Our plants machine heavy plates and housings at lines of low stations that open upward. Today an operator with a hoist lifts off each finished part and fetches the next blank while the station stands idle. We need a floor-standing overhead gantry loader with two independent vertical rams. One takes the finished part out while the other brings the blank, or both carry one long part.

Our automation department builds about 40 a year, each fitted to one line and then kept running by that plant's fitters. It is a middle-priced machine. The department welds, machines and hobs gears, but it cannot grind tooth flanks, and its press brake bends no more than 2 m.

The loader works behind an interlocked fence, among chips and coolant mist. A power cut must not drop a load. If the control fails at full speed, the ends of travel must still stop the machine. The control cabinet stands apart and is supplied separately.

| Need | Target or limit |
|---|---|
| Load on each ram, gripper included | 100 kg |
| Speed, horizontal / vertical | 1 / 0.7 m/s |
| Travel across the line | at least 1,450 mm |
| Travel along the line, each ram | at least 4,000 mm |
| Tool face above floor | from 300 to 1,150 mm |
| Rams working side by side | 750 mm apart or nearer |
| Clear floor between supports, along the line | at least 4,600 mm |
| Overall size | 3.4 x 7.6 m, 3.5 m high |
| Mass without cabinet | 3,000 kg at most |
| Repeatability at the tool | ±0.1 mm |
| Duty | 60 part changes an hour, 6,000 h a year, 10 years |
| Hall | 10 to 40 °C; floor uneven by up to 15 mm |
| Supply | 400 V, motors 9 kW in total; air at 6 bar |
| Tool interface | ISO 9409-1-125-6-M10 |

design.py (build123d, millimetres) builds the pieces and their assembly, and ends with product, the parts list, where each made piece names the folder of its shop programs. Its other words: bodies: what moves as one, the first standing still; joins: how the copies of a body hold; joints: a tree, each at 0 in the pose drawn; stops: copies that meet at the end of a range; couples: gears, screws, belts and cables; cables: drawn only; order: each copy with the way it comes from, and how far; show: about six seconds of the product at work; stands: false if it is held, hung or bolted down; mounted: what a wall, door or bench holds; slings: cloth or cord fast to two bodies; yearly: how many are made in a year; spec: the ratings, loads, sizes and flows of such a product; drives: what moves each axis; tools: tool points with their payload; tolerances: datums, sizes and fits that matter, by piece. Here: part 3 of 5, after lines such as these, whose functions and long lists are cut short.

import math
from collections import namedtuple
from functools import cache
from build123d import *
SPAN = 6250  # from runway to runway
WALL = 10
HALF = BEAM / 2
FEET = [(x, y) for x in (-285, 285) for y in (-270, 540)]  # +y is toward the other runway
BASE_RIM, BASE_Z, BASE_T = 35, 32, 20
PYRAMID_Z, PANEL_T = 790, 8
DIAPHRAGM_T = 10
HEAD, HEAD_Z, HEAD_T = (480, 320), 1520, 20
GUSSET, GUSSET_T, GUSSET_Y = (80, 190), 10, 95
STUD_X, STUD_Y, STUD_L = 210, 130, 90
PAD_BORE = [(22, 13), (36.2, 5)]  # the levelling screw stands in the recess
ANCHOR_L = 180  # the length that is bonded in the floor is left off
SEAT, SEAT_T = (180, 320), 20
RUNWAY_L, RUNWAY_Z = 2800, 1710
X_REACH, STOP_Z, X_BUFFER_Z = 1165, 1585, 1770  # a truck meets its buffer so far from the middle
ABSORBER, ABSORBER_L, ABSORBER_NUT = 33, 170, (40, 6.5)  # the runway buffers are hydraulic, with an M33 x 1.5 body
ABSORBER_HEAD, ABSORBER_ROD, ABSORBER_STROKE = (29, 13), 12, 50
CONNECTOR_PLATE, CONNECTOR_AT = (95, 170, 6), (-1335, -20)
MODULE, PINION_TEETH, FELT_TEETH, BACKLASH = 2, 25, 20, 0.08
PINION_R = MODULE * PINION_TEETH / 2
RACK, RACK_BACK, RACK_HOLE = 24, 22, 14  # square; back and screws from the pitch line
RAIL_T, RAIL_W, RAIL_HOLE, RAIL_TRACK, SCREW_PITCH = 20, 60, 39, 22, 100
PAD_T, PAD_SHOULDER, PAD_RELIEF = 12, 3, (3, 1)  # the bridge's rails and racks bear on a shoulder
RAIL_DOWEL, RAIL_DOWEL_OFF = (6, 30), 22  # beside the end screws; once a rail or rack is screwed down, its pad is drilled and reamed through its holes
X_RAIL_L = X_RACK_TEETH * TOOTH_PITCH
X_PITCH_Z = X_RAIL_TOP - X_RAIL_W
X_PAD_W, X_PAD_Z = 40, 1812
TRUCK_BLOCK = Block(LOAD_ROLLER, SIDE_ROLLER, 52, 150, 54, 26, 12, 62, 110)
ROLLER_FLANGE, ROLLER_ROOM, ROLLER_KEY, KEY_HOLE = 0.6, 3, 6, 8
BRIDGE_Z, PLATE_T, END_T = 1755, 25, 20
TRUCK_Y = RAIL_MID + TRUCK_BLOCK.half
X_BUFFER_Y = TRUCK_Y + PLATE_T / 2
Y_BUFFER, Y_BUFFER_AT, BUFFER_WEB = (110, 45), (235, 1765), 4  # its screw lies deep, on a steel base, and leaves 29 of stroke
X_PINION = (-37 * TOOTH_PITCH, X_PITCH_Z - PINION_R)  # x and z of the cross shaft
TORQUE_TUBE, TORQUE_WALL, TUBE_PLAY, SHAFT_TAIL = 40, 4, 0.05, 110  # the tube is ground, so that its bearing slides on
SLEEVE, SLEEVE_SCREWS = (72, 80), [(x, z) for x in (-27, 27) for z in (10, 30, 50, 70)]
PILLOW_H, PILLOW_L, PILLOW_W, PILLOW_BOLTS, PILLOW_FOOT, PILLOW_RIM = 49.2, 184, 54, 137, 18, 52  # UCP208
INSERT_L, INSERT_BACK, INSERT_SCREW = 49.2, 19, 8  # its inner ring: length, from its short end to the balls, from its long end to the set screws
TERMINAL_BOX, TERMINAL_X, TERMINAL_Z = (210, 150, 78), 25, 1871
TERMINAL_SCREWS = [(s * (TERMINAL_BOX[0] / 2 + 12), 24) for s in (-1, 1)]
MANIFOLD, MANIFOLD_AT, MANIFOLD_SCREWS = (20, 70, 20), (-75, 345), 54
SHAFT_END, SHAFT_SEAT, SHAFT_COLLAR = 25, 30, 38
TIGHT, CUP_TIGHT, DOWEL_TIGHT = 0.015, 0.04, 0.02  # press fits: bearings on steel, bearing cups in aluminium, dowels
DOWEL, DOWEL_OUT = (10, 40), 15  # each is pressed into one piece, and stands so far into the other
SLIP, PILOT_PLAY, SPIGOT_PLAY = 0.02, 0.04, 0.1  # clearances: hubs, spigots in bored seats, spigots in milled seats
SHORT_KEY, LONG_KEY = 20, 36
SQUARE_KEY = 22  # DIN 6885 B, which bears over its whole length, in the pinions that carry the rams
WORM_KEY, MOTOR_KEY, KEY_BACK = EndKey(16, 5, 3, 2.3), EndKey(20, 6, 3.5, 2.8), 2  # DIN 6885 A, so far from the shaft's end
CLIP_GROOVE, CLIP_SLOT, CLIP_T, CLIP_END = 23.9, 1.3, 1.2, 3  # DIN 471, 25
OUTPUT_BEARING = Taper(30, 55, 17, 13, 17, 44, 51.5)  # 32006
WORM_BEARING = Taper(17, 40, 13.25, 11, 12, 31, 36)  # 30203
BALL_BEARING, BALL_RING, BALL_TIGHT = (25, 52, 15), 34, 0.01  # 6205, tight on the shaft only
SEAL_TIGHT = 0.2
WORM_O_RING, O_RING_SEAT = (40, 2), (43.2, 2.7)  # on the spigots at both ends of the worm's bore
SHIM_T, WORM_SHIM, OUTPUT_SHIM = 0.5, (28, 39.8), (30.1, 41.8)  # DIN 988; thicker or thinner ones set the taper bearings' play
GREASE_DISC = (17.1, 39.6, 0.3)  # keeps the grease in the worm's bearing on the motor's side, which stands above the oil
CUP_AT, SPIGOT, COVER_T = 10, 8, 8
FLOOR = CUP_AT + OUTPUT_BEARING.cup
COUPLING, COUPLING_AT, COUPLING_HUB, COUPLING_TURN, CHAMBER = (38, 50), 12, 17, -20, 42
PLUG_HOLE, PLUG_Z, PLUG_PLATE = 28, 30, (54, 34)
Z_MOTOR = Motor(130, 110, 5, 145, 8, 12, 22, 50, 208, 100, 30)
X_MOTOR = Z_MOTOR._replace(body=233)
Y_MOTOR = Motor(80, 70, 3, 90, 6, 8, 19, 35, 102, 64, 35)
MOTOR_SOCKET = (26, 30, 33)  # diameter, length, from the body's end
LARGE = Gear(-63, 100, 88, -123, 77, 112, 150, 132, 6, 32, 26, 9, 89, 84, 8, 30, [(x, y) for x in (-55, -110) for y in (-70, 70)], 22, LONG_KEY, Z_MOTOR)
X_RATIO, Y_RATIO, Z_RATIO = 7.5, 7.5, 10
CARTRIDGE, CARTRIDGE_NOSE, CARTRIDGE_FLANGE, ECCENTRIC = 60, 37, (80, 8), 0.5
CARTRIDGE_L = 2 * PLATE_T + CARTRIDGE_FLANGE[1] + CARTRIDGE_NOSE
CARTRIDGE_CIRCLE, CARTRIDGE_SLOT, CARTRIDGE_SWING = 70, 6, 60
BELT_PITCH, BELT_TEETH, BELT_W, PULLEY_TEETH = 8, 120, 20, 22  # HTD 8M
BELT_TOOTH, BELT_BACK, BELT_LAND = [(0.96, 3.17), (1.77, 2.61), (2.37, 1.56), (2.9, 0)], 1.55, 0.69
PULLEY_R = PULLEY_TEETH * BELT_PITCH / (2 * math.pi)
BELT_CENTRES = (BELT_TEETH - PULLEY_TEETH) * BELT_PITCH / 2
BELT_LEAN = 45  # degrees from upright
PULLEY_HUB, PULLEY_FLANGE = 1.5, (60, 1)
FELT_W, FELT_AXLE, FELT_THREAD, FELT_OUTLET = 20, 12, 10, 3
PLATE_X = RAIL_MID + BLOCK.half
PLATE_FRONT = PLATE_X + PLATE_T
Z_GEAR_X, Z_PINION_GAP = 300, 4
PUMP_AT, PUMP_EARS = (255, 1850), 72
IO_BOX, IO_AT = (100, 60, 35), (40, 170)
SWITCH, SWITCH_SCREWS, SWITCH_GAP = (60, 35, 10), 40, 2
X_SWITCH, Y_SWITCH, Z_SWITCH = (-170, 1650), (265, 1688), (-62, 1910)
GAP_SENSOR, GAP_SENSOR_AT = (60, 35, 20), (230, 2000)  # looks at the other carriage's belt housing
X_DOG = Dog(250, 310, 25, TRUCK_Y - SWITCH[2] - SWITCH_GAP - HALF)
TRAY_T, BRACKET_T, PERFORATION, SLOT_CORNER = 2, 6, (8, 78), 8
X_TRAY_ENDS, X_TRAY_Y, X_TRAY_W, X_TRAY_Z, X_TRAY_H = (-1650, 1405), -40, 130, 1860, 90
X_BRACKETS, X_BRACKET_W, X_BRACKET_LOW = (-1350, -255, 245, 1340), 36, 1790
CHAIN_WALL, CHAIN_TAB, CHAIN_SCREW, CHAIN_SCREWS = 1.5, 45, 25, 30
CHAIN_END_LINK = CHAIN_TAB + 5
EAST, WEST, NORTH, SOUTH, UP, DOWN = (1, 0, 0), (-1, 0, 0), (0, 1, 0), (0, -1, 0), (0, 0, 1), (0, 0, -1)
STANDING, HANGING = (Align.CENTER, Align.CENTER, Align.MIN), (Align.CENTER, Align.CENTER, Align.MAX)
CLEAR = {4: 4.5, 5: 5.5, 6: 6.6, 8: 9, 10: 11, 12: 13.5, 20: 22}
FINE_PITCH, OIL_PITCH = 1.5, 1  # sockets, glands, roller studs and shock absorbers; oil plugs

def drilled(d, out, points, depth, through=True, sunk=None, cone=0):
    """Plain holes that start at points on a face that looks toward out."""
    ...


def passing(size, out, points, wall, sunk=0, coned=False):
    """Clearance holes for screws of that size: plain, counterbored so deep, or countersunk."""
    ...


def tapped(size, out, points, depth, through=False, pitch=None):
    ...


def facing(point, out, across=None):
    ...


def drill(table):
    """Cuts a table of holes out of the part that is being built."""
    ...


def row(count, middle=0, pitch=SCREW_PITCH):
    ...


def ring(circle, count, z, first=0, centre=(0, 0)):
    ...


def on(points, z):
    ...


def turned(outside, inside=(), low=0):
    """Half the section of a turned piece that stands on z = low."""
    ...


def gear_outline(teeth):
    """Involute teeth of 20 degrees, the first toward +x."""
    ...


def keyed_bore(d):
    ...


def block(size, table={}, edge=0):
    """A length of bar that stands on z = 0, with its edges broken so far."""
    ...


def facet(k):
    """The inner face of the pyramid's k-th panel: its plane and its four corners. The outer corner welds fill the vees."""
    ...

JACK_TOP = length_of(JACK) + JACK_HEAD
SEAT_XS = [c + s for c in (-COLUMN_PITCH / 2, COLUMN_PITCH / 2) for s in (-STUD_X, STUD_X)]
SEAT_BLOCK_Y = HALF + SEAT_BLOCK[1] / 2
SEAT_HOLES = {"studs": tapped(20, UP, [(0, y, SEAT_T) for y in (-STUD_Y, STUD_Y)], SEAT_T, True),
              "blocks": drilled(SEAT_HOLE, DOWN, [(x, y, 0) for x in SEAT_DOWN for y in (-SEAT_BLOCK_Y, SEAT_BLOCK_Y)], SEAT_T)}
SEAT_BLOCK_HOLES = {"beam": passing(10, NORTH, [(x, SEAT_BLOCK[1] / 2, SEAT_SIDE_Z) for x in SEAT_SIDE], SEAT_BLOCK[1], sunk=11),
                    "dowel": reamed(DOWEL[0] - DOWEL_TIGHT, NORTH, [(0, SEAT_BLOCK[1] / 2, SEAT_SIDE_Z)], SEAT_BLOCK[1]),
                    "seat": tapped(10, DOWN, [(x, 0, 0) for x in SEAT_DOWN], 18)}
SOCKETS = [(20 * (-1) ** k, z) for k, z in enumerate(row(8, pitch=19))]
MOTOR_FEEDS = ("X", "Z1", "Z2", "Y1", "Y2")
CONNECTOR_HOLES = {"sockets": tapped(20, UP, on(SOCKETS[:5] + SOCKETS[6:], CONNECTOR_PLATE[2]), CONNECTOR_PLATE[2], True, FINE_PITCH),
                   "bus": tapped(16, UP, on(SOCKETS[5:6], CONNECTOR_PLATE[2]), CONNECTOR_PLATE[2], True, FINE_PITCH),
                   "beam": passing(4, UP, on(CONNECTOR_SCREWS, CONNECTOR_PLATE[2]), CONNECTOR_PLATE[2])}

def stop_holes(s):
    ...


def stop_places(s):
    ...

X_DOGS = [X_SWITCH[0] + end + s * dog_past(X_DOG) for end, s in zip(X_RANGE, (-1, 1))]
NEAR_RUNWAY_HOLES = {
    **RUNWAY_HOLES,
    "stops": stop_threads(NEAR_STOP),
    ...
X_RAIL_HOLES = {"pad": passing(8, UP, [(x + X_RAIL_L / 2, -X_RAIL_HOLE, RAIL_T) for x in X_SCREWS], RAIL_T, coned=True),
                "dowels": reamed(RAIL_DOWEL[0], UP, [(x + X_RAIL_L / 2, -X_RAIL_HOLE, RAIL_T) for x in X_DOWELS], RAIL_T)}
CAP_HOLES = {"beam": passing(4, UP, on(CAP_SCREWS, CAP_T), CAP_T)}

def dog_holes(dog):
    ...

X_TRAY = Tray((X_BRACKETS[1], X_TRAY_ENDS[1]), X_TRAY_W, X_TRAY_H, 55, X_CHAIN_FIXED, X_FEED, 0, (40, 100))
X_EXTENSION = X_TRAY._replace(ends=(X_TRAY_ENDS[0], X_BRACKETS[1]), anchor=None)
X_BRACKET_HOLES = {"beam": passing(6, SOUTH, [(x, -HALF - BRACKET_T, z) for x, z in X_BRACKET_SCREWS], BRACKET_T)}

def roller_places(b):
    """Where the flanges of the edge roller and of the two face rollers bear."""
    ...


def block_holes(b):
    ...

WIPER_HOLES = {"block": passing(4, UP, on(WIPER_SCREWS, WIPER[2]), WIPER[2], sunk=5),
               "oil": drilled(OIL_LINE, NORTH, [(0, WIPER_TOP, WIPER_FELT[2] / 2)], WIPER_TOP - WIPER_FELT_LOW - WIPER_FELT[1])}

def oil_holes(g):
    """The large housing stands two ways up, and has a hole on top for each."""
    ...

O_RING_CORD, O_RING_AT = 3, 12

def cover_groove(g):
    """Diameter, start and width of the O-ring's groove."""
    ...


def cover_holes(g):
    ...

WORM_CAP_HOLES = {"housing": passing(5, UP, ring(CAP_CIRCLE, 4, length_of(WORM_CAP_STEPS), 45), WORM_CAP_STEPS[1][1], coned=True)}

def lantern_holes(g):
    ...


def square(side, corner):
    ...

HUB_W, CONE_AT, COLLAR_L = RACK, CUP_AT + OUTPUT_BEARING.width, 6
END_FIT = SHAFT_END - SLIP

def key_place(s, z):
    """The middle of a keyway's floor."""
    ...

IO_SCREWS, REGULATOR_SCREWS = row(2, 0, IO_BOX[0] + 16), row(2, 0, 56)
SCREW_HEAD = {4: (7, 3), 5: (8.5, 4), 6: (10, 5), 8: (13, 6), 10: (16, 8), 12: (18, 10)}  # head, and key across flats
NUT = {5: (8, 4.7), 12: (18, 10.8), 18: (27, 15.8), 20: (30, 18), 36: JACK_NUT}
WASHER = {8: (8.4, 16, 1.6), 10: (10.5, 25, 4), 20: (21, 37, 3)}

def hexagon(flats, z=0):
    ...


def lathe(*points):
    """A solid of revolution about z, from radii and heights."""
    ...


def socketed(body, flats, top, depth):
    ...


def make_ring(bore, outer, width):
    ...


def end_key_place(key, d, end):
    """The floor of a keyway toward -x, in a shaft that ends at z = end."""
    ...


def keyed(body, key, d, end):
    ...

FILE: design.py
def make_circlip():
    inner = CLIP_GROOVE / 2
    with BuildPart() as clip:
        with BuildSketch():
            with Locations((0, 0.6)):
                Circle(inner + 2.4)
            with Locations((0, -inner - 1.7)):
                Rectangle(12.2, 5.4)
            Circle(inner, mode=Mode.SUBTRACT)
            Rectangle(4.2, 2 * inner, align=(Align.CENTER, Align.MAX), mode=Mode.SUBTRACT)
            with Locations((-4.1, -inner - 2), (4.1, -inner - 2)):
                Circle(1, mode=Mode.SUBTRACT)
        extrude(amount=CLIP_T)
    return clip.part


def make_o_ring(bore, cord):
    with BuildPart() as o_ring:
        Torus((bore + cord) / 2, cord / 2)
    return o_ring.part


def make_seal(bore, outer, width):
    """Its air side lies on z = 0."""
    r, o = bore / 2, (outer + SEAL_TIGHT) / 2
    return lathe((r + 1.5, 0), (o, 0), (o, width), (o - 2, width), (o - 2, 2), (r + 2.2, 2), (r + 2.4, width - 0.5), (r + 1.5, width - 0.5), (r, width - 2), (r + 1.4, 2))


def make_cup(b):
    return lathe((b.small / 2, 0), (b.outer / 2, 0), (b.outer / 2, b.cup), (b.large / 2, b.cup))


def make_cone(b):
    """The inner ring with its rollers drawn as one band."""
    low, rib = b.width - b.cone, b.bore / 2 + 4
    race = lambda z: b.small / 2 + (b.large - b.small) / 2 * z / b.cup - 0.04
    return lathe((b.bore / 2, low), (rib - 1.5, low), (rib - 1.5, 2), (race(2), 2), (race(b.cup), b.cup), (rib, b.cup + 1), (rib, b.width), (b.bore / 2, b.width))


def make_ball_outer_ring():
    return make_ring(BALL_RING + 0.1, *BALL_BEARING[1:])


def make_ball_inner_ring():
    return make_ring(BALL_BEARING[0], BALL_RING, BALL_BEARING[2])


def stud_length(r):
    return r.wall + NUT[r.stud][1] + 1.2


def make_track_roller(r):
    """A stud-type track roller with an eccentric collar and a hexagon recess in each end; its flange bears on z = 0. Ring and stud are one piece."""
    flange, top, collar, low = r.collar / 2 + 4, ROLLER_FLANGE + r.tread, r.collar / 2 - 0.01, -stud_length(r)
    body = lathe((0, low), (r.stud / 2, low), (r.stud / 2, 1 - r.wall), (collar, 1 - r.wall), (collar, 0), (flange, 0), (flange, ROLLER_FLANGE),
                 (r.d / 2, ROLLER_FLANGE), (r.d / 2, top), (0, top))
    return socketed(socketed(body, ROLLER_KEY, top, 5), ROLLER_KEY, low + 5, 5)


def worm_end(g):
    return g.high + COUPLING_AT + COUPLING[1] / 2 - 2


def make_worm(g):
    """Along z from the wheel's centre line. Its necks pass the wheel's tips; its threads are left as their pitch cylinder."""
    journal, shoulder, half = (WORM_BEARING.bore + TIGHT) / 2, g.high - SPIGOT - WORM_BEARING.width, g.wheel_w
    low, top, upper, neck = SPIGOT + 1 - g.high, worm_end(g), shoulder - GREASE_DISC[2], min(11.5, g.worm_d / 2 - 3)
    body = lathe((0, low), (journal, low), (journal, -shoulder), (neck, -shoulder), (neck, -half), (g.worm_d / 2, -half), (g.worm_d / 2, half), (neck, half),
                 (neck, upper), (journal, upper), (journal, top), (0, top))
    return keyed(body, WORM_KEY, WORM_BEARING.bore, top)


def make_wheel(g):
    """In the housing's frame; its teeth are left as their pitch cylinder."""
    rim, hub, low, top = abs(g.worm) - g.worm_d / 2 - 0.2, 21, CONE_AT + COLLAR_L, g.deep - CONE_AT - SHIM_T
    with BuildPart() as wheel:
        with Locations((0, 0, low)):
            Cylinder(hub, top - low, align=STANDING)
        with Locations((0, 0, g.deep / 2)):
            Cylinder(rim, g.wheel_w)
        extrude(keyed_bore(SHAFT_SEAT + TIGHT + SLIP), amount=g.deep, mode=Mode.SUBTRACT)
    return wheel.part


HUB_SCREWS = [(15, z) for z in (COUPLING_HUB / 2, COUPLING[1] - COUPLING_HUB / 2)]
HUB_HOLES = {"screws": passing(4, SOUTH, [(x, -16, z) for x, z in HUB_SCREWS], 16, sunk=11.5),
             "threads": tapped(4, SOUTH, [(x, 0.5, z) for x, z in HUB_SCREWS], 12, True)}


def make_coupling(m):
    """Two keyed, slit clamping hubs whose jaws interlock, and still drive if the spider fails. Jaws and spider are drawn as one band."""
    r, length, hub, step = COUPLING[0] / 2, COUPLING[1], COUPLING_HUB, COUPLING[1] / 2 - 1
    with BuildPart() as coupling:
        add(lathe((WORM_BEARING.bore / 2, 0), (r, 0), (r, hub), (r - 0.5, hub), (r - 0.5, length - hub), (r, length - hub), (r, length),
                  (m.shaft / 2, length), (m.shaft / 2, step), (WORM_BEARING.bore / 2, step)))
        for key, d, low, top in ((WORM_KEY, WORM_BEARING.bore, 0, step), (MOTOR_KEY, m.shaft, step, length)):
            with Locations((0, 0, low)):
                Box(d / 2 + key.rise, key.side, top - low, align=(Align.MAX, Align.CENTER, Align.MIN), mode=Mode.SUBTRACT)
        with Locations(*[(r, 0, z) for _, z in HUB_SCREWS]):
            Box(2 * r, 1, hub, mode=Mode.SUBTRACT)
        drill(HUB_HOLES)
    return coupling.part


def make_breather():
    with BuildPart() as breather:
        add(lathe((0, -8), (5, -8), (5, 0), (5, 9), (7, 9), (7, 16), (5.5, 18), (0, 18)))
        extrude(hexagon(14), amount=6)
        with Locations((0, 0, -8)):
            Cylinder(2, 23, align=STANDING, mode=Mode.SUBTRACT)
        with Locations(facing((0, 0, 7.5), EAST)):
            Cylinder(1, 14, mode=Mode.SUBTRACT)
    return breather.part


def make_plug():
    with BuildPart() as plug:
        with BuildSketch():
            RectangleRounded(*PLUG_PLATE, 4)
        extrude(amount=2)
        Cylinder(PLUG_HOLE / 2 + 0.2, 10, align=HANGING)
    return plug.part


def motor_rooms(m):
    """Bore of the case, bore of the stator, and the heights at which stator and brake begin and end."""
    front, back = -m.flange - 8, 8 - m.body
    split = back + 0.3 * (front - back)
    return round(0.82 * m.frame), m.frame * 0.45, (split + 3, front - 3), (back, split - 3)


def motor_socket(m):
    return m.frame / 2 + MOTOR_SOCKET[1], 0, MOTOR_SOCKET[2] - m.body


def motor_holes(m):
    return {"flange": passing(m.screw, DOWN, ring(m.circle, 4, -m.flange, 45), m.flange)}


def make_motor_case(m):
    """Its flange bears on z = 0 and its shaft points to +z; the M23 socket is toward +x."""
    bore, _, stator, brake = motor_rooms(m)
    with BuildPart() as case:
        extrude(square(m.frame, m.frame / 16), amount=-m.body)
        with BuildSketch(Plane.XY.offset(-m.flange)):  # room for the screws
            with Locations(*[p[:2] for p in ring(m.frame * math.sqrt(2), 4, 0, 45)]):
                reach = m.frame - m.circle / math.sqrt(2) + SCREW_HEAD[m.screw][0] + 3
                RectangleRounded(reach, reach, m.screw)
        extrude(amount=-m.body, mode=Mode.SUBTRACT)
        Cylinder(m.spigot / 2, m.spigot_l, align=STANDING)
        with Locations((0, 0, -m.body)):
            Cylinder(m.cap / 2, m.cap_l, align=HANGING)
            fillet(case.edges().group_by(Axis.Z)[0], 4)
            Cylinder(m.cap / 2 - 4, m.cap_l - 4, align=HANGING, mode=Mode.SUBTRACT)
        with Locations(facing(motor_socket(m), EAST)):
            Cylinder(MOTOR_SOCKET[0] / 2, MOTOR_SOCKET[1], align=HANGING)
        with Locations((0, 0, brake[0])):
            Cylinder(bore / 2, stator[1] + 3 - brake[0], align=STANDING, mode=Mode.SUBTRACT)
        with Locations((0, 0, m.spigot_l)):
            Cylinder(m.shaft / 2 + 0.04, m.body + m.spigot_l, align=HANGING, mode=Mode.SUBTRACT)
        drill(motor_holes(m))
    return case.part


def make_motor_stator(m):
    bore, gap, (low, top), _ = motor_rooms(m)
    return lathe((gap / 2, low + 8), (gap / 2 + 4, low), (bore / 2 - 4, low), (bore / 2, low + 8), (bore / 2, top - 8), (bore / 2 - 4, top), (gap / 2 + 4, top), (gap / 2, top - 8))


def make_motor_brake(m):
    bore, _, _, (low, top) = motor_rooms(m)
    return lathe((m.shaft / 2 + 2, low), (bore / 2 - 2, low), (bore / 2 - 2, top), (bore / 2 - 8, top), (bore / 2 - 8, top - 5), (m.shaft / 2 + 2, top - 5))


def make_motor_encoder(m):
    return lathe((4.5, -m.body - 6), (4.5, -m.body - 20), (m.cap / 2 - 8, -m.body - 20), (m.cap / 2 - 8, -m.body), (m.shaft / 2 + 2, -m.body), (m.shaft / 2 + 2, -m.body - 6))


def make_motor_rotor(m):
    """Shaft, magnet drum, brake disc and the encoder's stub."""
    bore, gap, (low, top), (_, disc) = motor_rooms(m)
    r, drum, end = m.shaft / 2, gap / 2 - 0.6, -m.body - 18
    body = lathe((0, end), (4, end), (4, -m.body - 2), (r, -m.body - 2), (r, disc - 4.7), (bore / 2 - 9, disc - 4.7), (bore / 2 - 9, disc), (r, disc),
                 (r, low + 8), (drum, low + 8), (drum, top - 8), (r, top - 8), (r, m.shaft_l), (0, m.shaft_l))
    return keyed(body, MOTOR_KEY, m.shaft, m.shaft_l)

def make_pulley(flanged):
    """The lower one has no flanges, so that it passes the cartridge's seat."""
    flange, t = PULLEY_FLANGE
    land, turn = PULLEY_R - BELT_LAND, 2 * math.pi / PULLEY_TEETH
    slot = [(-u - 0.15, depth) for u, depth in BELT_TOOTH[::-1]] + [(u + 0.15, depth) for u, depth in BELT_TOOTH]
    polar = [(land - depth - 0.15 * bool(depth), math.radians(BELT_LEAN) + k * turn + u / PULLEY_R) for k in range(PULLEY_TEETH) for u, depth in slot]
    with BuildPart() as pulley:
        with BuildSketch(Plane.XY.offset(PULLEY_HUB)):
            Polygon(*[(r * math.cos(a), r * math.sin(a)) for r, a in polar], align=None)
        extrude(amount=HUB_W - PULLEY_HUB)
        Cylinder(19, PULLEY_HUB, align=STANDING)
        if flanged:
            with Locations((0, 0, PULLEY_HUB), (0, 0, HUB_W - t)):
                Cylinder(flange / 2, t, align=STANDING)
        extrude(keyed_bore(SHAFT_END), amount=HUB_W, mode=Mode.SUBTRACT)
    return pulley.part


def belt_point(s, out):
    """The point that lies s along the pitch line from the top of the first pulley, and so far outside it."""
    r, lap = PULLEY_R + out, BELT_CENTRES + math.pi * PULLEY_R
    if s >= lap:
        x, y = belt_point(s - lap, out)
        return BELT_CENTRES - x, -y
    turn = max(s - BELT_CENTRES, 0) / PULLEY_R
    return min(s, BELT_CENTRES) + r * math.sin(turn), r * math.cos(turn)


def make_belt():
    tooth = [(-u, depth) for u, depth in BELT_TOOTH[::-1]] + BELT_TOOTH
    with BuildPart() as belt:
        with BuildSketch():
            with Locations((BELT_CENTRES / 2, 0)):
                SlotCenterToCenter(BELT_CENTRES, 2 * (PULLEY_R + BELT_BACK))
            Polygon(*[belt_point((k + 0.5) * BELT_PITCH + u, -BELT_LAND - depth) for k in range(BELT_TEETH) for u, depth in tooth][::-1], align=None, mode=Mode.SUBTRACT)
        extrude(amount=BELT_W / 2, both=True)
    return belt.part


def make_felt_pinion():
    with BuildPart() as pinion:
        extrude(gear_outline(FELT_TEETH), amount=FELT_W / 2, both=True)
        Cylinder(FELT_AXLE / 2 + 0.05, FELT_W, mode=Mode.SUBTRACT)
    return pinion.part


def make_felt_axle(reach):
    """Screwed into z = 0, with the felt's middle so far out; the oil comes in through its thread, and leaves by a cross hole under the felt."""
    r, low, top = FELT_AXLE / 2, reach - FELT_W / 2 - 0.1, reach + FELT_W / 2 + 0.1
    body = lathe((2, -FELT_THREAD), (4, -FELT_THREAD), (4, 0), (r, 0), (r, low - 2), (r + 3, low - 2), (r + 3, low), (r, low), (r, top), (r + 3, top), (r + 3, top + 2), (0, top + 2), (0, reach), (2, reach))
    with BuildPart() as axle:
        add(socketed(body, 5, top + 2, 4))
        drill({"oil": drilled(FELT_OUTLET, NORTH, [(0, r, reach - FELT_OUTLET)], FELT_AXLE)})
    return axle.part


SLEEVE_HOLES = {"screws": passing(8, NORTH, [(x, SLEEVE[0] / 2, z) for x, z in SLEEVE_SCREWS if x > 0], SLEEVE[0] / 2, sunk=SLEEVE[0] / 2 - 12.5),
                "threads": tapped(8, SOUTH, [(x, 0, z) for x, z in SLEEVE_SCREWS if x < 0], SLEEVE[0] / 2, True)}


def make_sleeve_half():
    """Half of a split clamping sleeve, on +y: shaft from z = 0, tube beyond the middle."""
    length = SLEEVE[1]
    with BuildPart() as half:
        revolve(turned([SLEEVE], [(END_FIT, length / 2), (TORQUE_TUBE - TUBE_PLAY, length / 2)]), Axis.Z)
        split(bisect_by=Plane((0, 0.5, 0), z_dir=NORTH))
        drill(SLEEVE_HOLES)
    return half.part


def make_pillow_block():
    """Its foot bears on z = 0 and the shaft lies along y; the insert's outer ring is drawn with the housing."""
    with BuildPart() as pillow:
        with BuildSketch():
            RectangleRounded(PILLOW_L, PILLOW_W, 16)
            with Locations(*[(x, 0) for x in row(2, 0, PILLOW_BOLTS)]):
                SlotOverall(21, 17, mode=Mode.SUBTRACT)
        extrude(amount=PILLOW_FOOT)
        with BuildSketch(Plane.XZ):
            with Locations((0, PILLOW_H)):
                Circle(PILLOW_H - 0.4)
                Rectangle(2 * PILLOW_H - 0.8, PILLOW_H - 5, align=(Align.CENTER, Align.MAX))
                Circle(PILLOW_RIM / 2 + 0.05, mode=Mode.SUBTRACT)
        extrude(amount=17.5, both=True)
    return pillow.part


INSERT_WALL = (PILLOW_RIM - TORQUE_TUBE) / 2
INSERT_HOLES = {f"screw {k}": tapped(8, (2 * x / PILLOW_RIM, 2 * y / PILLOW_RIM, 0), [(x, y, z)], INSERT_WALL + 1, True)
                for k, (x, y, z) in enumerate(ring(PILLOW_RIM, 3, INSERT_L - INSERT_SCREW, 120)[:2])}


def make_pillow_ring():
    with BuildPart() as insert:
        add(make_ring(TORQUE_TUBE, PILLOW_RIM, INSERT_L))
        drill(INSERT_HOLES)
    return insert.part


def make_buffer(d, length, stud, stud_l):
    return lathe((0, -stud_l), (stud / 2, -stud_l), (stud / 2, 0), (d / 2, 0), (d / 2, length - 3), (d / 2 - 3, length), (0, length))


def make_shock_absorber():
    """Its head's face is z = 0. Its rod is drawn in one with its body."""
    (head, thick), rod, body = ABSORBER_HEAD, ABSORBER_ROD / 2, ABSORBER / 2
    mouth = -thick - ABSORBER_STROKE
    return lathe((0, -ABSORBER_L), (body - 1, -ABSORBER_L), (body, 1 - ABSORBER_L), (body, mouth), (rod, mouth), (rod, -thick), (head / 2, -thick), (head / 2, -2), (head / 2 - 2, 0), (0, 0))


def make_bridge_buffer():
    d, length = Y_BUFFER
    return lathe((6.75, 0), (d / 2, 0), (d / 2, length - 4), (d / 2 - 4, length), (15, length), (15, BUFFER_WEB), (6.75, BUFFER_WEB))


def make_grommet(hole, wall=WALL):
    r = hole / 2
    return lathe((r - 4, 2), (r + 4, 2), (r + 4, 0), (r, 0), (r, -wall), (r + 2, -wall), (r, -wall - 3), (r - 4, -wall - 3))


def make_slot_grommet(size, wall):
    with BuildPart() as grommet:
        for grown, top, low in ((3, 2, 0), (0, 0, -wall), (1, -wall, -wall - 2)):
            with BuildSketch(Plane.XY.offset(low)):
                RectangleRounded(size[0] + 2 * grown, size[1] + 2 * grown, SLOT_CORNER + grown)
                RectangleRounded(size[0] - 8, size[1] - 8, SLOT_CORNER - 4, mode=Mode.SUBTRACT)
            extrude(amount=top - low)
    return grommet.part


def make_air_coupling():
    return lathe((3, -12), (10, -12), (10, 0), (14, 0), (14, 3), (11.5, 3), (11.5, 12), (6, 12), (6, 0), (3, 0))


def make_earth_bolt():
    return lathe((0, -12), (10, -12), (10, 0), (14, 0), (14, 4), (4, 4), (4, 16), (0, 16))


LUG_BARREL = (7, 8, 20)  # diameter, and from where to where, toward -x
EARTH_HOLES = {"screw": passing(5, UP, [(0, 0, 1)], 1)}


def make_earth_lug():
    d, near, far = LUG_BARREL
    with BuildPart() as lug:
        Cylinder(5.5, 1, align=STANDING)
        Box(near + 2, d - 2, 1, align=(Align.MAX, Align.CENTER, Align.MIN))
        with Locations(facing((-near, 0, d / 2 + 0.2), WEST)):
            Cylinder(d / 2, far - near, align=STANDING)
        drill(EARTH_HOLES)
    return lug.part


def make_motor_socket(coding):
    """A rib in its barrel, at another angle for each motor, takes only that motor's plug."""
    with BuildPart() as socket:
        add(lathe((0, -12), (10, -12), (10, 0), (14, 0), (14, 3), (11.5, 3), (11.5, 12), (9.5, 12), (9.5, 4), (0, 4)))
        with PolarLocations(9.5, 1, 60 * coding):
            Box(3, 2.5, 12, align=STANDING)
    return socket.part


def make_signal_socket():
    return lathe((0, -12), (8, -12), (8, 0), (10, 0), (10, 4), (7.5, 4), (7.5, 14), (6, 14), (6, 5), (0, 5))


def make_gland():
    with BuildPart() as gland:
        add(lathe((0, -6), (6, -6), (6, 0), (7.5, 0), (7.5, GLAND_L - 3), (5, GLAND_L), (0, GLAND_L)))
        for low, high in ((0, 3), (7, 8)):
            extrude(hexagon(16, low), amount=high)
        Cylinder(3.6, 2 * GLAND_L, mode=Mode.SUBTRACT)
    return gland.part


SWITCH_HOLES = {"screws": passing(5, UP, [(x, 0, SWITCH[2]) for x in row(2, 0, SWITCH_SCREWS)], SWITCH[2], coned=True)}
RAM_SWITCH_HOLES = {"screws": tapped(5, DOWN, [(x, 0, 0) for x in row(2, 0, SWITCH_SCREWS)], SWITCH[2], True)}
SENSOR_HOLES = {"screws": passing(5, UP, [(x, 0, GAP_SENSOR[2]) for x in row(2, 0, SWITCH_SCREWS)], GAP_SENSOR[2])}
MANIFOLD_HOLES = {"screws": passing(5, UP, [(0, y, MANIFOLD[2]) for y in row(2, 0, MANIFOLD_SCREWS)], MANIFOLD[2])}
MANIFOLD_OUT = row(2, 0, 20)
PUMP_HOLES = {"screws": passing(6, UP, [(x, 0, 6) for x in row(2, 0, PUMP_EARS)], 6)}
PUMP_D, PUMP_STACK = 56, (120, 55, -110, -183, -230, -290)  # from its screws: the top of each part, and the foot of the last
PUMP_PARTS = ("cap", "reservoir", "drive", "distributor", "outlet")
IO_HOLES = {"screws": passing(5, UP, [(x, 0, 4) for x in IO_SCREWS], 4)}
REGULATOR_HOLES = {"screws": passing(5, UP, [(x, 0, 4) for x in REGULATOR_SCREWS], 4)}
TERMINAL_HOLES = {"screws": passing(6, SOUTH, [(x, TERMINAL_BOX[1] / 2 - 3, z) for x, z in TERMINAL_SCREWS], 3)}
TERMINAL_RAIL, TERMINAL_WALL, GLAND_X, GLAND_Z, GLAND_L, LEAD_Z = (190, 90, 22), 4, row(7, pitch=26), 58, 20, 16
TERMINAL_ENTRIES = {"cables": tapped(12, NORTH, [(x, TERMINAL_BOX[1] / 2, GLAND_Z) for x in GLAND_X], TERMINAL_WALL, True, FINE_PITCH),
                    "lead": tapped(12, WEST, [(-TERMINAL_BOX[0] / 2, 0, LEAD_Z)], TERMINAL_WALL, True, FINE_PITCH)}


def make_switch():
    return block(SWITCH, SWITCH_HOLES)


def make_ram_switch():
    """It lies behind the ram, and is screwed from the back of the plate."""
    return block(SWITCH, RAM_SWITCH_HOLES)


def make_gap_sensor():
    return block(GAP_SENSOR, SENSOR_HOLES)


def make_air_manifold():
    return block(MANIFOLD, MANIFOLD_HOLES)


def make_pump_part(k):
    """One part of a lubricator; its back is z = 0 and +y is up."""
    top, low = PUMP_STACK[k], PUMP_STACK[k + 1]
    with BuildPart() as part:
        with BuildSketch(Plane((0, low, PUMP_D / 2 + 3), x_dir=EAST, z_dir=NORTH)):
            RectangleRounded(PUMP_D, PUMP_D, (20, 20, 8, 4, 8)[k])
        extrude(amount=top - low)
        if k == 1:
            Box(PUMP_EARS + 14, 30, 6, align=STANDING)
            drill(PUMP_HOLES)
    return part.part


def make_io_box():
    with BuildPart() as box:
        Box(*IO_BOX, align=STANDING)
        fillet(box.edges().filter_by(Axis.Z), 6)
        Box(IO_BOX[0] + 28, 20, 4, align=STANDING)
        drill(IO_HOLES)
    return box.part


def make_regulator():
    with BuildPart() as regulator:
        Box(70, 30, 4, align=STANDING)
        Box(40, 40, 45, align=STANDING)
        Cylinder(17, 80, align=STANDING)
        Cylinder(13, 100, align=STANDING)
        drill(REGULATOR_HOLES)
    return regulator.part


def make_terminal_box():
    """Its back is toward +y. Its sealed lid is drawn in one with it, and its I/O module and earth bar as one block."""
    wide, long, high = TERMINAL_BOX
    with BuildPart() as box:
        Box(*TERMINAL_BOX, align=STANDING)
        with Locations((0, long / 2, TERMINAL_SCREWS[0][1])):
            Box(wide + 48, 3, 24, align=(Align.CENTER, Align.MAX, Align.CENTER))
        with Locations((0, 0, TERMINAL_WALL)):
            Box(*[side - 2 * TERMINAL_WALL for side in TERMINAL_BOX], align=STANDING, mode=Mode.SUBTRACT)
        Box(*TERMINAL_RAIL, align=STANDING)
        drill({**TERMINAL_ENTRIES, **TERMINAL_HOLES})
    return box.part


def chain_path(c):
    """The pins of a chain, in a plane where its lower run goes along +x and ends at the origin."""
    knee, centre = Vector(CHAIN_END_LINK - c.upper, c.rise), Vector(0, c.radius)
    reach = knee - centre
    wrap = math.pi / 2 + math.atan2(reach.Y, reach.X) % (2 * math.pi) - math.acos(c.radius / reach.length)
    bend = [centre + Vector(math.sin(a), -math.cos(a)) * c.radius for n in [round(wrap * c.radius / c.pitch) + 1] for a in (wrap * k / n for k in range(n + 1))]
    run = lambda a, b: [a + (b - a) * (k / n) for n in [round((b - a).length / c.pitch)] for k in range(1, n)]
    first = Vector(CHAIN_END_LINK - c.lower, 0)
    return [Vector(-c.lower, 0), first, *run(first, bend[0]), *bend, *run(bend[-1], knee), knee, Vector(-c.upper, c.rise)]


def chain_holes(c):
    off = c.thick / 2 - CHAIN_WALL
    ends = {"fixed": (CHAIN_SCREW - c.lower, 0, 1 if c.fixed_inside else -1), "moving": (CHAIN_SCREW - c.upper, c.rise, -1)}
    return {end: passing(5, (0, -side, 0), [(x, y + side * off, z) for z in row(2, 0, CHAIN_SCREWS)], CHAIN_WALL) for end, (x, y, side) in ends.items()}


def make_chain(c):
    """Two side bands, two cross bars a link, and a plate at each end for its screws."""
    pins, half = chain_path(c), c.thick / 2
    ways = [(b - a).normalized() for a, b in zip(pins, pins[1:])]
    lefts = [Vector(-w.Y, w.X) for w in ways]
    mitres = [lefts[0], *((a + b) / (1 + a.dot(b)) for a, b in zip(lefts, lefts[1:])), lefts[-1]]
    links = [((a + b) / 2, left, math.degrees(math.atan2(w.Y, w.X))) for a, b, w, left in zip(pins, pins[1:], ways, lefts)]
    with BuildPart() as chain:
        with BuildSketch(Plane.XY.offset(CHAIN_WALL - c.wide / 2)):
            with Locations(*[Location(at + left * side * (half - CHAIN_WALL / 2), turn) for at, left, turn in links[1:-1] for side in (-1, 1)]):
                Rectangle(c.bar, CHAIN_WALL)
            for holes in chain_holes(c).values():
                x, y, _ = holes.points[0]
                with Locations((x - CHAIN_SCREW, y - holes.out[1] * CHAIN_WALL / 2)):
                    Rectangle(CHAIN_TAB, CHAIN_WALL, align=(Align.MIN, Align.CENTER))
        extrude(amount=c.wide - 2 * CHAIN_WALL)
        drill(chain_holes(c))
        with BuildSketch(Plane.XY.offset(-c.wide / 2), Plane.XY.offset(c.wide / 2 - CHAIN_WALL)):
            Polygon(*[p - m * half for p, m in zip(pins, mitres)], *[p + m * half for p, m in zip(pins, mitres)][::-1], align=None)
            with Locations(*pins[1:-1]):
                Circle(c.thick / 8, mode=Mode.SUBTRACT)
        extrude(amount=CHAIN_WALL)
    return chain.part


# ================================================================ where each copy goes, and in which order
places, bodies, fasteners, motors = {}, {"frame": []}, {}, {}
joins, joints, couples, stops, slings, tools, groups = [], [], [], [], [], [], []
HERE = Location()
SCREW_KINDS = {"Screw": "ISO4762", "Button screw": "ISO7380", "Countersunk screw": "ISO10642", "Set screw": "ISO4026", "Stud": "ROD"}


def rounded(vector):
    return [round(v, 4) + 0 for v in vector]


class Stage:
    """A list of assembly steps, with the frame and the body that its copies belong to."""

    def __init__(self, body, frame=HERE, steps=None):
        self.body, self.frame, self.steps = body, frame, [] if steps is None else steps

    def at(self, frame=HERE, body=None):
        return Stage(body or self.body, self.frame * frame, self.steps)

    def aside(self, frame=HERE, body=None):
        return Stage(body or self.body, self.frame * frame)

    def point(self, *p):
        return rounded((self.frame * Pos(*p)).position)

    def way(self, v):
        return rounded((self.frame * Pos(*v)).position - self.frame.position)

    def copy(self, name, at=HERE, body=None):
        places.setdefault(name, []).append(self.frame * at)
        bodies.setdefault(body or self.body, []).append(f"{name}-{len(places[name])}")
        return f"{name}-{len(places[name])}"

    def step(self, copies, way=UP, travel=60, then=None):
        """Seen from their places, the copies leave along way, and then sideways if they must."""
        route = {"path": [self.way(Vector(way) * travel), self.way(then)]} if then else {"from": self.way(way), "travel": travel}
        self.steps.append({"put": copies, **(route if any("put" in step for step in self.steps) else {})})
        return copies

    def put(self, name, at=HERE, *route):
        return self.step([self.copy(name, at)], *route)[0]

    def put_all(self, name, ats, *route):
        return self.step([self.copy(name, at) for at in ats], *route)

    def lay(self, name, at, how="wound"):
        self.steps.append({"put": [self.copy(name, at)], "in_place": how})
        return self.steps[-1]["put"][0]

    def fit(self, group, name, *route):
        """Puts in what was built aside."""
        groups.append(name)
        self.steps.append({"group": f"{name} {groups.count(name)}", "steps": group.steps})
        self.step([f"@{name} {groups.count(name)}"], *route)

    def screw(self, holes, length, kind="Screw", lift=0, size=None, clear=10, then=None):
        """A screw in each of these holes; its tip starts so far clear of them."""
        size = size or next(d for d in CLEAR if CLEAR[d] == holes.d)
        kind = "Countersunk screw" if holes.cone else kind
        name = f"{kind} M{size}x{length}"
        fasteners[name] = f"{SCREW_KINDS[kind]} M{size}x{length}"
        seat = Pos(0, 0, lift - (holes.sunk[1] if holes.sunk else 0))
        return self.put_all(name, [facing(p, holes.out) * seat for p in holes.points], holes.out, length + (holes.sunk[1] if holes.sunk else 0) + clear, then)

    def turns(self, name, body=None):
        """Declares a body that spins about this frame's z."""
        joints.append({"name": name, "type": "hinge", "on": body or self.body, "moves": name, "at": self.point(0, 0, 0), "axis": self.way(UP)})
        return joints[-1]


def join(how, first, *others):
    joins.extend([first, other, how] for other in others)


def up(z):
    return Pos(0, 0, z)


def flipped(z=0):
    return facing((0, 0, z), DOWN, EAST)


def mouths(holes, lift=0):
    return [facing(p, holes.out) * up(lift) for p in holes.points]


# ---------------------------------------------------------------- columns and runways
PANELS = ["Outer panel", "Outer corner strip", "Side panel", "Inner corner strip", "Inner panel"]


def panel_places(k):
    """Side panels and corner strips are turned over for the other side."""
    plane = facet(k)[0]
    mirrored = lambda v: Vector(-v.X, v.Y, v.Z)
    other = facing(mirrored(plane.origin + plane.z_dir * PANEL_T), -mirrored(plane.z_dir), mirrored(plane.x_dir))
    return [(Location(plane), plane.z_dir)] + [(other, mirrored(plane.z_dir))] * (0 < k < 4)


def stand_column(site):
    feet = [Pos(x, y, 0) for x, y in FEET]
    low = PAD_BORE[0][1]
    top = low + JACK_TOP
    anchors = site.screw(passing(20, UP, on(FEET, ANCHOR_L), 0), ANCHOR_L, "Stud")
    pads = site.put_all("Foot pad", feet, UP, ANCHOR_L + 5)
    column = site.aside()
    base = column.put("Base plate", up(BASE_Z))
    panels = [column.put(name, at, tuple(out), 40) for k, name in enumerate(PANELS) for at, out in panel_places(k)]
    diaphragm = column.put("Diaphragm", up(PYRAMID_Z - DIAPHRAGM_T))
    post = column.put("Column shaft", up(PYRAMID_Z))
    head = column.put("Head plate", up(HEAD_Z))
    gussets = [column.at(Rot(0, 0, turn)).put("Gusset", facing((HALF, y + GUSSET_T / 2, HEAD_Z), SOUTH, EAST), EAST, 130) for turn in (0, 180) for y in (-GUSSET_Y, GUSSET_Y)]
    join("weld", base, *panels)
    join("weld", diaphragm, *panels, post)
    join("weld", post, head, *gussets)
    join("weld", head, *gussets)
    for at in feet:
        jack = column.aside(at)
        jack.put("Levelling screw", up(low))
        jack.put("Lock nut", up(BASE_Z + BASE_T), DOWN, 70)
        column.fit(jack, "foot", UP, 60)
    site.fit(column, "column", UP, ANCHOR_L)
    site.put_all("Washer M20", [at * up(top) for at in feet], UP, 70)
    site.put_all("Nut M20", [at * up(top + WASHER[20][2]) for at in feet], UP, 70)
    return anchors + pads


def fit_seat(seat):
    for turn in (0, 180):
        side = seat.at(Rot(0, 0, turn) * Pos(0, SEAT_BLOCK_Y, SEAT_T))
        bar = side.put("Seat block", HERE, NORTH, 40)
        side.screw(SEAT_BLOCK_HOLES["beam"], 30)
        join("press", bar, side.put("Dowel", *mouths(SEAT_BLOCK_HOLES["dowel"], -DOWEL[1]), NORTH, 45))
    seat.put("Seat plate", HERE, DOWN, 30)
    seat.put_all("Washer M10", mouths(SEAT_HOLES["blocks"]), DOWN, 10)
    seat.screw(SEAT_HOLES["blocks"], 40, lift=WASHER[10][2], size=10)
    studs = SEAT_HOLES["studs"].points
    fasteners[f"Stud M20x{STUD_L}"] = f"ROD M20x{STUD_L}"
    seat.put_all(f"Stud M20x{STUD_L}", [Pos(*p) for p in studs], DOWN, 30)
    seat.put_all("Nut M20", [Pos(x, y, HEAD_Z + HEAD_T + WASHER[20][2] + SEAT_T + HALF - RUNWAY_Z) for x, y, _ in studs], DOWN, 75)


def fit_bar(bar, name, table, length, pad):
    """Screws a rail or a rack to its pad, and dowels it."""
    copy = bar.put(name, HERE, UP, 30)
    bar.screw(table["pad"], length)
    join("press", pad, *bar.put_all("Rail dowel", [Pos(x, y, RAIL_T - RAIL_DOWEL[1]) for x, y, _ in table["dowels"].points], UP, 40))
    return copy


def mount_runway(site, near):
    runway = site.aside(up(RUNWAY_Z))
    tube = runway.put("Near runway" if near else "Far runway")
    pad = runway.put("Runway pad", facing((0, HALF, X_PAD_Z - RUNWAY_Z), NORTH, EAST), NORTH, 30)
    join("weld", tube, pad)
    rack = fit_bar(runway.at(facing((-X_RAIL_L / 2, HALF + PAD_T, X_PITCH_Z - RUNWAY_Z), NORTH, EAST)), "Guide rack", X_RAIL_HOLES, 30, pad)
    for x in SEAT_XS:
        fit_seat(runway.at(Pos(x, 0, -HALF - SEAT_T)))
    if near:
        plate = runway.at(facing((CONNECTOR_AT[0], -HALF, CONNECTOR_AT[1]), SOUTH, EAST))
        plate.put("Connector plate", HERE, UP, 20)
        plate.screw(CONNECTOR_HOLES["beam"], 16, "Button screw")
        for name, (x, y) in zip([f"{feed} socket" for feed in MOTOR_FEEDS] + ["Signal socket", "Earth bolt", "Air coupling"], SOCKETS):
            plate.put(name, Pos(x, y, CONNECTOR_PLATE[2]), UP, 20)
        join("snap", tube, runway.put("Large grommet", *mouths(NEAR_RUNWAY_HOLES["feed"]), UP, 20))
        for x in X_DOGS:
            fit_dog(runway.at(facing((x, HALF, X_SWITCH[1] - RUNWAY_Z), NORTH, EAST)), "Runway dog", X_DOG)
        fit_tray(runway, "Runway tray", Pos(0, X_TRAY_Y, X_TRAY_Z - RUNWAY_Z), (X_TRAY, X_EXTENSION), X_BRACKETS, X_BRACKET_HOLES, SOUTH)
    for s in (-1, 1):
        cap = runway.at(facing((s * RUNWAY_L / 2, 0, 0), (s, 0, 0), NORTH))
        cap.put("End cap", HERE, UP, 20)
        cap.screw(CAP_HOLES["beam"], 10, "Button screw")
    site.put_all("Washer M20", [Pos(x, y, HEAD_Z + HEAD_T) for x in SEAT_XS for y in (-STUD_Y, STUD_Y)], UP, 20)
    site.fit(runway, "runway", UP, 80)
    for y in (-STUD_Y, STUD_Y):
        for name, z in (("Washer M20", HEAD_Z), ("Nut M20", HEAD_Z - WASHER[20][2])):
            site.put_all(name, [Pos(x, y, 0) * flipped(z) for x in SEAT_XS], DOWN, 40, (0, 4 * y, 0))
    return rack


def fit_dog(stage, name, dog):
    stage.put(name, HERE, UP, 20)
    stage.screw(dog_holes(dog)["screws"], 16)


def fit_tray(beam_stage, name, at, trays, brackets, holes, way):
    channel = beam_stage.aside()
    arms = channel.put_all(name + " bracket", [Pos(x, 0, 0) for x in brackets])
    for t, piece in zip(trays, (name, name + " extension")):
        low, high = sorted((at * Pos(x, 0, 0)).position.X for x in t.ends)
        sheet = channel.put(piece, at * Pos(sum(t.ends) / 2, 0, 0), UP, 20)
        join("weld", sheet, *[arm for arm, x in zip(arms, brackets) if low - 1 < x < high + 1])
        if t.anchor:
            join("snap", sheet, channel.put(name + " grommet", at * Pos(t.feed, t.lane, TRAY_T), UP, 20))
    beam_stage.fit(channel, "tray", way, 250)
    for x in brackets:
        beam_stage.at(Pos(x, 0, 0)).screw(holes["beam"], 16)


def fit_stops(site, name, s):
    buffers = []
    for x, way in zip(stop_places(s), (EAST, WEST)):
        stop = site.at(Pos(x, HALF, STOP_Z))
        stop.put(name, HERE, NORTH, 60)
        stop.screw(stop_holes(s)["beam"], 50)
        buffer = site.at(facing((math.copysign(X_REACH, x), X_BUFFER_Y, X_BUFFER_Z), way))
        buffers.append(buffer.put("Runway buffer", HERE, UP, ABSORBER_L))
        buffer.put("Buffer nut", up(X_REACH - s.face), UP, s.face - X_REACH + 10)
    return buffers


# ---------------------------------------------------------------- roller blocks
def fit_block(stage, b, outer_end, *route, floats=False):
    """Rollers and wiper go on at the bench; a block that floats has no rollers on the rail's faces. Returns the wiper."""
    edge, faces = roller_places(b)
    unit = stage.aside()
    unit.put("Truck block" if b is TRUCK_BLOCK else "Roller block")
    for r, studs, out in ((b.edge, [edge], NORTH), (b.face, faces, DOWN))[:1 if floats else 2]:
        unit.put_all(f"Track roller {r.d}", [facing(p, out) for p in studs], out, 2 * b.half + 10)
        unit.put_all(f"Nut M{r.stud}x1.5", [facing(p, out) * flipped(-r.wall) for p in studs], tuple(-v for v in out), b.half)
    end = unit.at(facing((outer_end * b.length / 2, 0, 0), (outer_end, 0, 0), (0, outer_end, 0)))
    holder = end.aside()
    wiper = holder.put("Wiper")
    holder.put("Wide wiper felt" if floats else "Wiper felt", HERE, DOWN, 15)
    end.fit(holder, "wiper", UP, 20)
    end.screw(WIPER_HOLES["block"], 16)
    stage.fit(unit, "block", *route)
    stage.screw(block_holes(b)["plate"], b.screw_l)
    return wiper


def fit_switch(switch):
    switch.put("Limit switch", HERE, UP, 20)
    switch.screw(SWITCH_HOLES["screws"], 20)


def fit_pump(pump):
    pump.step([pump.copy("Pump " + part) for part in PUMP_PARTS], UP, 20)
    pump.screw(PUMP_HOLES["screws"], 16)


# ---------------------------------------------------------------- drives
RATIO, MOTOR = {"X": X_RATIO, "Y": Y_RATIO, "Z": Z_RATIO}, {"X": X_MOTOR, "Y": Y_MOTOR, "Z": Z_MOTOR}
FELT_REACH = {"X": TRUCK_BLOCK.half, "Y": PLATE_X - HALF - PAD_T - RACK / 2, "Z": Z_GEAR_X - Z_PINION_GAP - HUB_W / 2 - PLATE_FRONT}
CARTRIDGE_SCREWS = passing(5, UP, ring(CARTRIDGE_CIRCLE, 4, PLATE_T + CARTRIDGE_FLANGE[1], 45, (ECCENTRIC, 0)), CARTRIDGE_FLANGE[1])


def fit_key(stage, s, k):
    z, length = s.keys[k]
    return stage.put({SHORT_KEY: "Key", LONG_KEY: "Long key", SQUARE_KEY: "Square key"}[length], key_place(s, z), EAST, 12)


def fit_hub(stage, s, k, name, at=HERE):
    """A pinion or pulley on its key; the outermost has a circlip."""
    fit_key(stage, s, k)
    hub = stage.put(name, up(s.keys[k][0] - HUB_W / 2) * at, DOWN, 2 * HUB_W + 10)
    if s.keys[k] == min(s.keys):
        stage.put("Circlip", up(s.clips[0] + CLIP_SLOT - CLIP_T), DOWN, 10)
    return hub


def fit_felt(stage, name, axis):
    """A felt pinion on its axle, screwed into this frame's z = 0, with a tooth toward +x."""
    axle, felt = stage.copy(f"{axis} felt axle"), stage.copy("Felt pinion", up(FELT_REACH[axis]), name)
    stage.step([axle, felt], UP, 20)
    return stage.turns(name), felt


def mesh(follower, driver, ratio, copies, **more):
    """Couples two hinges; the ratio is as if their axes pointed the same way."""
    sense = -1 if Vector(follower["axis"]).dot(Vector(driver["axis"])) < -0.5 else 1
    couples.append({"follows": follower["name"], "drive": driver["name"], "ratio": sense * ratio, "between": copies, **more})


def roll(hinge, slide, about, copies):
    """Couples a pinion to its slide; it turns right-handed about that way as the slide advances."""
    couples.append({"follows": hinge["name"], "drive": slide, "ratio": round(Vector(hinge["axis"]).dot(Vector(about))) * math.degrees(1 / PINION_R), "between": copies})


def build_reducer(bench, g, axis, name, s, phase, socket):
    """Builds a reducer with its motor. Returns its output hinge and the stage of its output shaft."""
    size, m, output, rotor = "Large" if g is LARGE else "Small", MOTOR[axis], f"{name} output", f"{name} rotor"
    case = bench.put(f"{size} housing")
    join("press", case, bench.put("Output seal", HERE, DOWN, 15), bench.put("Output cup", up(CUP_AT), UP, g.deep))
    arbor = bench.aside(Rot(0, 0, phase), output)
    bar = arbor.put(f"{axis} output shaft")
    fit_key(arbor, s, 0)
    wheel = arbor.put(f"{axis} worm wheel", HERE, UP, 140)
    arbor.put("Output shim", flipped(g.deep - CONE_AT), UP, 120)
    join("press", bar, arbor.put("Output cone", up(CUP_AT), DOWN, 120), arbor.put("Output cone", flipped(g.deep - CUP_AT), UP, 100))
    bench.fit(arbor, "output", UP, g.deep - s.low + 5)
    lid = bench.aside(up(g.deep - FLOOR))
    join("press", lid.put(f"{size} cover"), lid.put("Output cup", flipped(OUTPUT_BEARING.cup), DOWN, 20), lid.put("Output seal", flipped(FLOOR + COVER_T), UP, 15))
    lid.lay(f"{size} O-ring", up(O_RING_AT + cover_groove(g)[2] / 2), "opened")
    bench.fit(lid, "cover", UP, 100)
    bench.at(up(g.deep - FLOOR)).screw(cover_holes(g)["housing"], 4 * g.screw - 4)
    for holes in oil_holes(g).values():
        bench.put("Breather" if bench.way(holes.out) == list(UP) else "Oil plug", *mouths(holes), holes.out, 15)
    # The worm is screwed in through the wheel's teeth with one cone on it; the other cone is pressed on from below
    line, clock = bench.at(facing((g.worm, 0, g.deep / 2), NORTH, EAST)), Rot(0, 0, COUPLING_TURN)
    ends = (up(SPIGOT - g.high), flipped(g.high - SPIGOT))
    spindle = line.aside(body=rotor)
    worm = spindle.put(f"{axis} worm", clock)
    spindle.put("Grease disc", ends[1] * up(WORM_BEARING.width), UP, 70)
    join("press", worm, spindle.put("Worm cone", ends[1], UP, 70))
    line.fit(spindle, "worm", UP, 2 * g.high)
    join("press", worm, line.at(body=rotor).put("Worm cone", ends[0], DOWN, 30))
    line.put("Worm cup", ends[0], DOWN, 30)
    cap = line.at(flipped(SPIGOT - SHIM_T - g.high))
    cap.put("Worm shim", up(-SHIM_T), UP, 20)
    line.lay("Worm O-ring", up(O_RING_SEAT[1] / 2 - g.high), "opened")
    cap.put("Worm cap", HERE, UP, 20)
    cap.screw(WORM_CAP_HOLES["housing"], 12)
    line.put("Worm cup", ends[1], UP, 70)
    top = line.at(up(g.high))
    top.lay("Worm O-ring", up(-O_RING_SEAT[1] / 2), "opened")
    neck = top.aside()
    shell = neck.put(f"{size} lantern")
    join("press", shell, neck.put("Worm seal", flipped(2), DOWN, 20))
    top.fit(neck, "lantern", UP, 50)
    top.screw(lantern_holes(g)["housing"], 10 * g.neck_screw + 10)
    line.at(clock, rotor).put("Worm key", end_key_place(WORM_KEY, WORM_BEARING.bore, worm_end(g)), WEST, 4, (0, 0, g.lantern))
    unit, seat, motor_shaft = top.aside(), facing((0, 0, g.lantern), DOWN, socket), clock * flipped(g.lantern)
    parts = [unit.copy(f"{axis} motor {part}", seat) for part in ("case", "stator", "brake", "encoder")] + [unit.copy(f"{axis} motor rotor", motor_shaft, rotor)]
    unit.step(parts)
    unit.at(motor_shaft, rotor).put("Motor key", end_key_place(MOTOR_KEY, m.shaft, m.shaft_l), WEST, 10)
    hubs = unit.at(up(COUPLING_AT) * clock, rotor)  # clamped to the motor on the bench, and to the worm through the plug's hole
    coupling = hubs.put(f"{size} coupling", HERE, DOWN, 40)
    hubs.screw(HUB_HOLES["screws"], 12)
    top.fit(unit, "motor", UP, g.lantern)
    motor = top.at(seat)
    motor.screw(motor_holes(m)["flange"], 25 if g is LARGE else 20)
    join("clamp", coupling, worm, parts[-1])
    join("press", shell, top.put("Inspection plug", facing((0, -g.neck / 2, PLUG_Z), SOUTH, EAST), SOUTH, 15))
    hinge = bench.turns(output)
    mesh(line.turns(rotor), hinge, RATIO[axis], [worm, wheel], unit=True)
    motors[name] = {"by": [parts[1], parts[-1]], "socket": motor.point(*motor_socket(m)), "out": motor.way(EAST), "shaft": bar}
    return hinge, bench.at(Rot(0, 0, phase), output)

def build_cartridge(bench, name, s, phase, body, nose=0):
    """Two bearings and a pinion shaft, whose keyways are turned by phase. With a nose, the cartridge is turned end for end."""
    bench.put("Cartridge", Pos(ECCENTRIC, 0, 0) * (flipped(CARTRIDGE_L - nose) if nose else HERE))
    rings = [bench.step([bench.copy("Bearing outer ring", up(z - nose)), bench.copy("Bearing inner ring", up(z - nose), body)], way, 20)[1]
             for z, way in ((0, DOWN), (CARTRIDGE_L - BALL_BEARING[2], UP))]
    spindle = bench.at(Rot(0, 0, phase), body)
    bar = spindle.put(name, HERE, DOWN, 160)
    join("press", bar, *rings)
    spindle.put("Circlip", up(s.clips[1]), UP, 60)
    return spindle, bar


def fit_sleeve(stage, *gripped):
    halves = [stage.at(Rot(0, 0, turn)) for turn in (0, 180)]
    for half in [half.put("Sleeve half", HERE, NORTH, 40) for half in halves]:
        join("clamp", half, *gripped)
    for half in halves:
        half.screw(SLEEVE_HOLES["screws"], 25)


# ---------------------------------------------------------------- bridge
BRIDGE_FRAME = Pos(0, SPAN / 2, BRIDGE_Z) * Rot(0, 0, 90)
X_GEAR_FRAME = facing((X_PINION[0], SPAN / 2 + LARGE.deep / 2, X_PINION[1]), SOUTH, UP)
TERMINAL_FRAME = Pos(TERMINAL_X, TRUCK_Y - TERMINAL_BOX[1] / 2, TERMINAL_Z)
TRUCK_FACES = ((TRUCK_Y, NORTH), (SPAN - TRUCK_Y, SOUTH))  # the face toward each runway, and the way to the middle
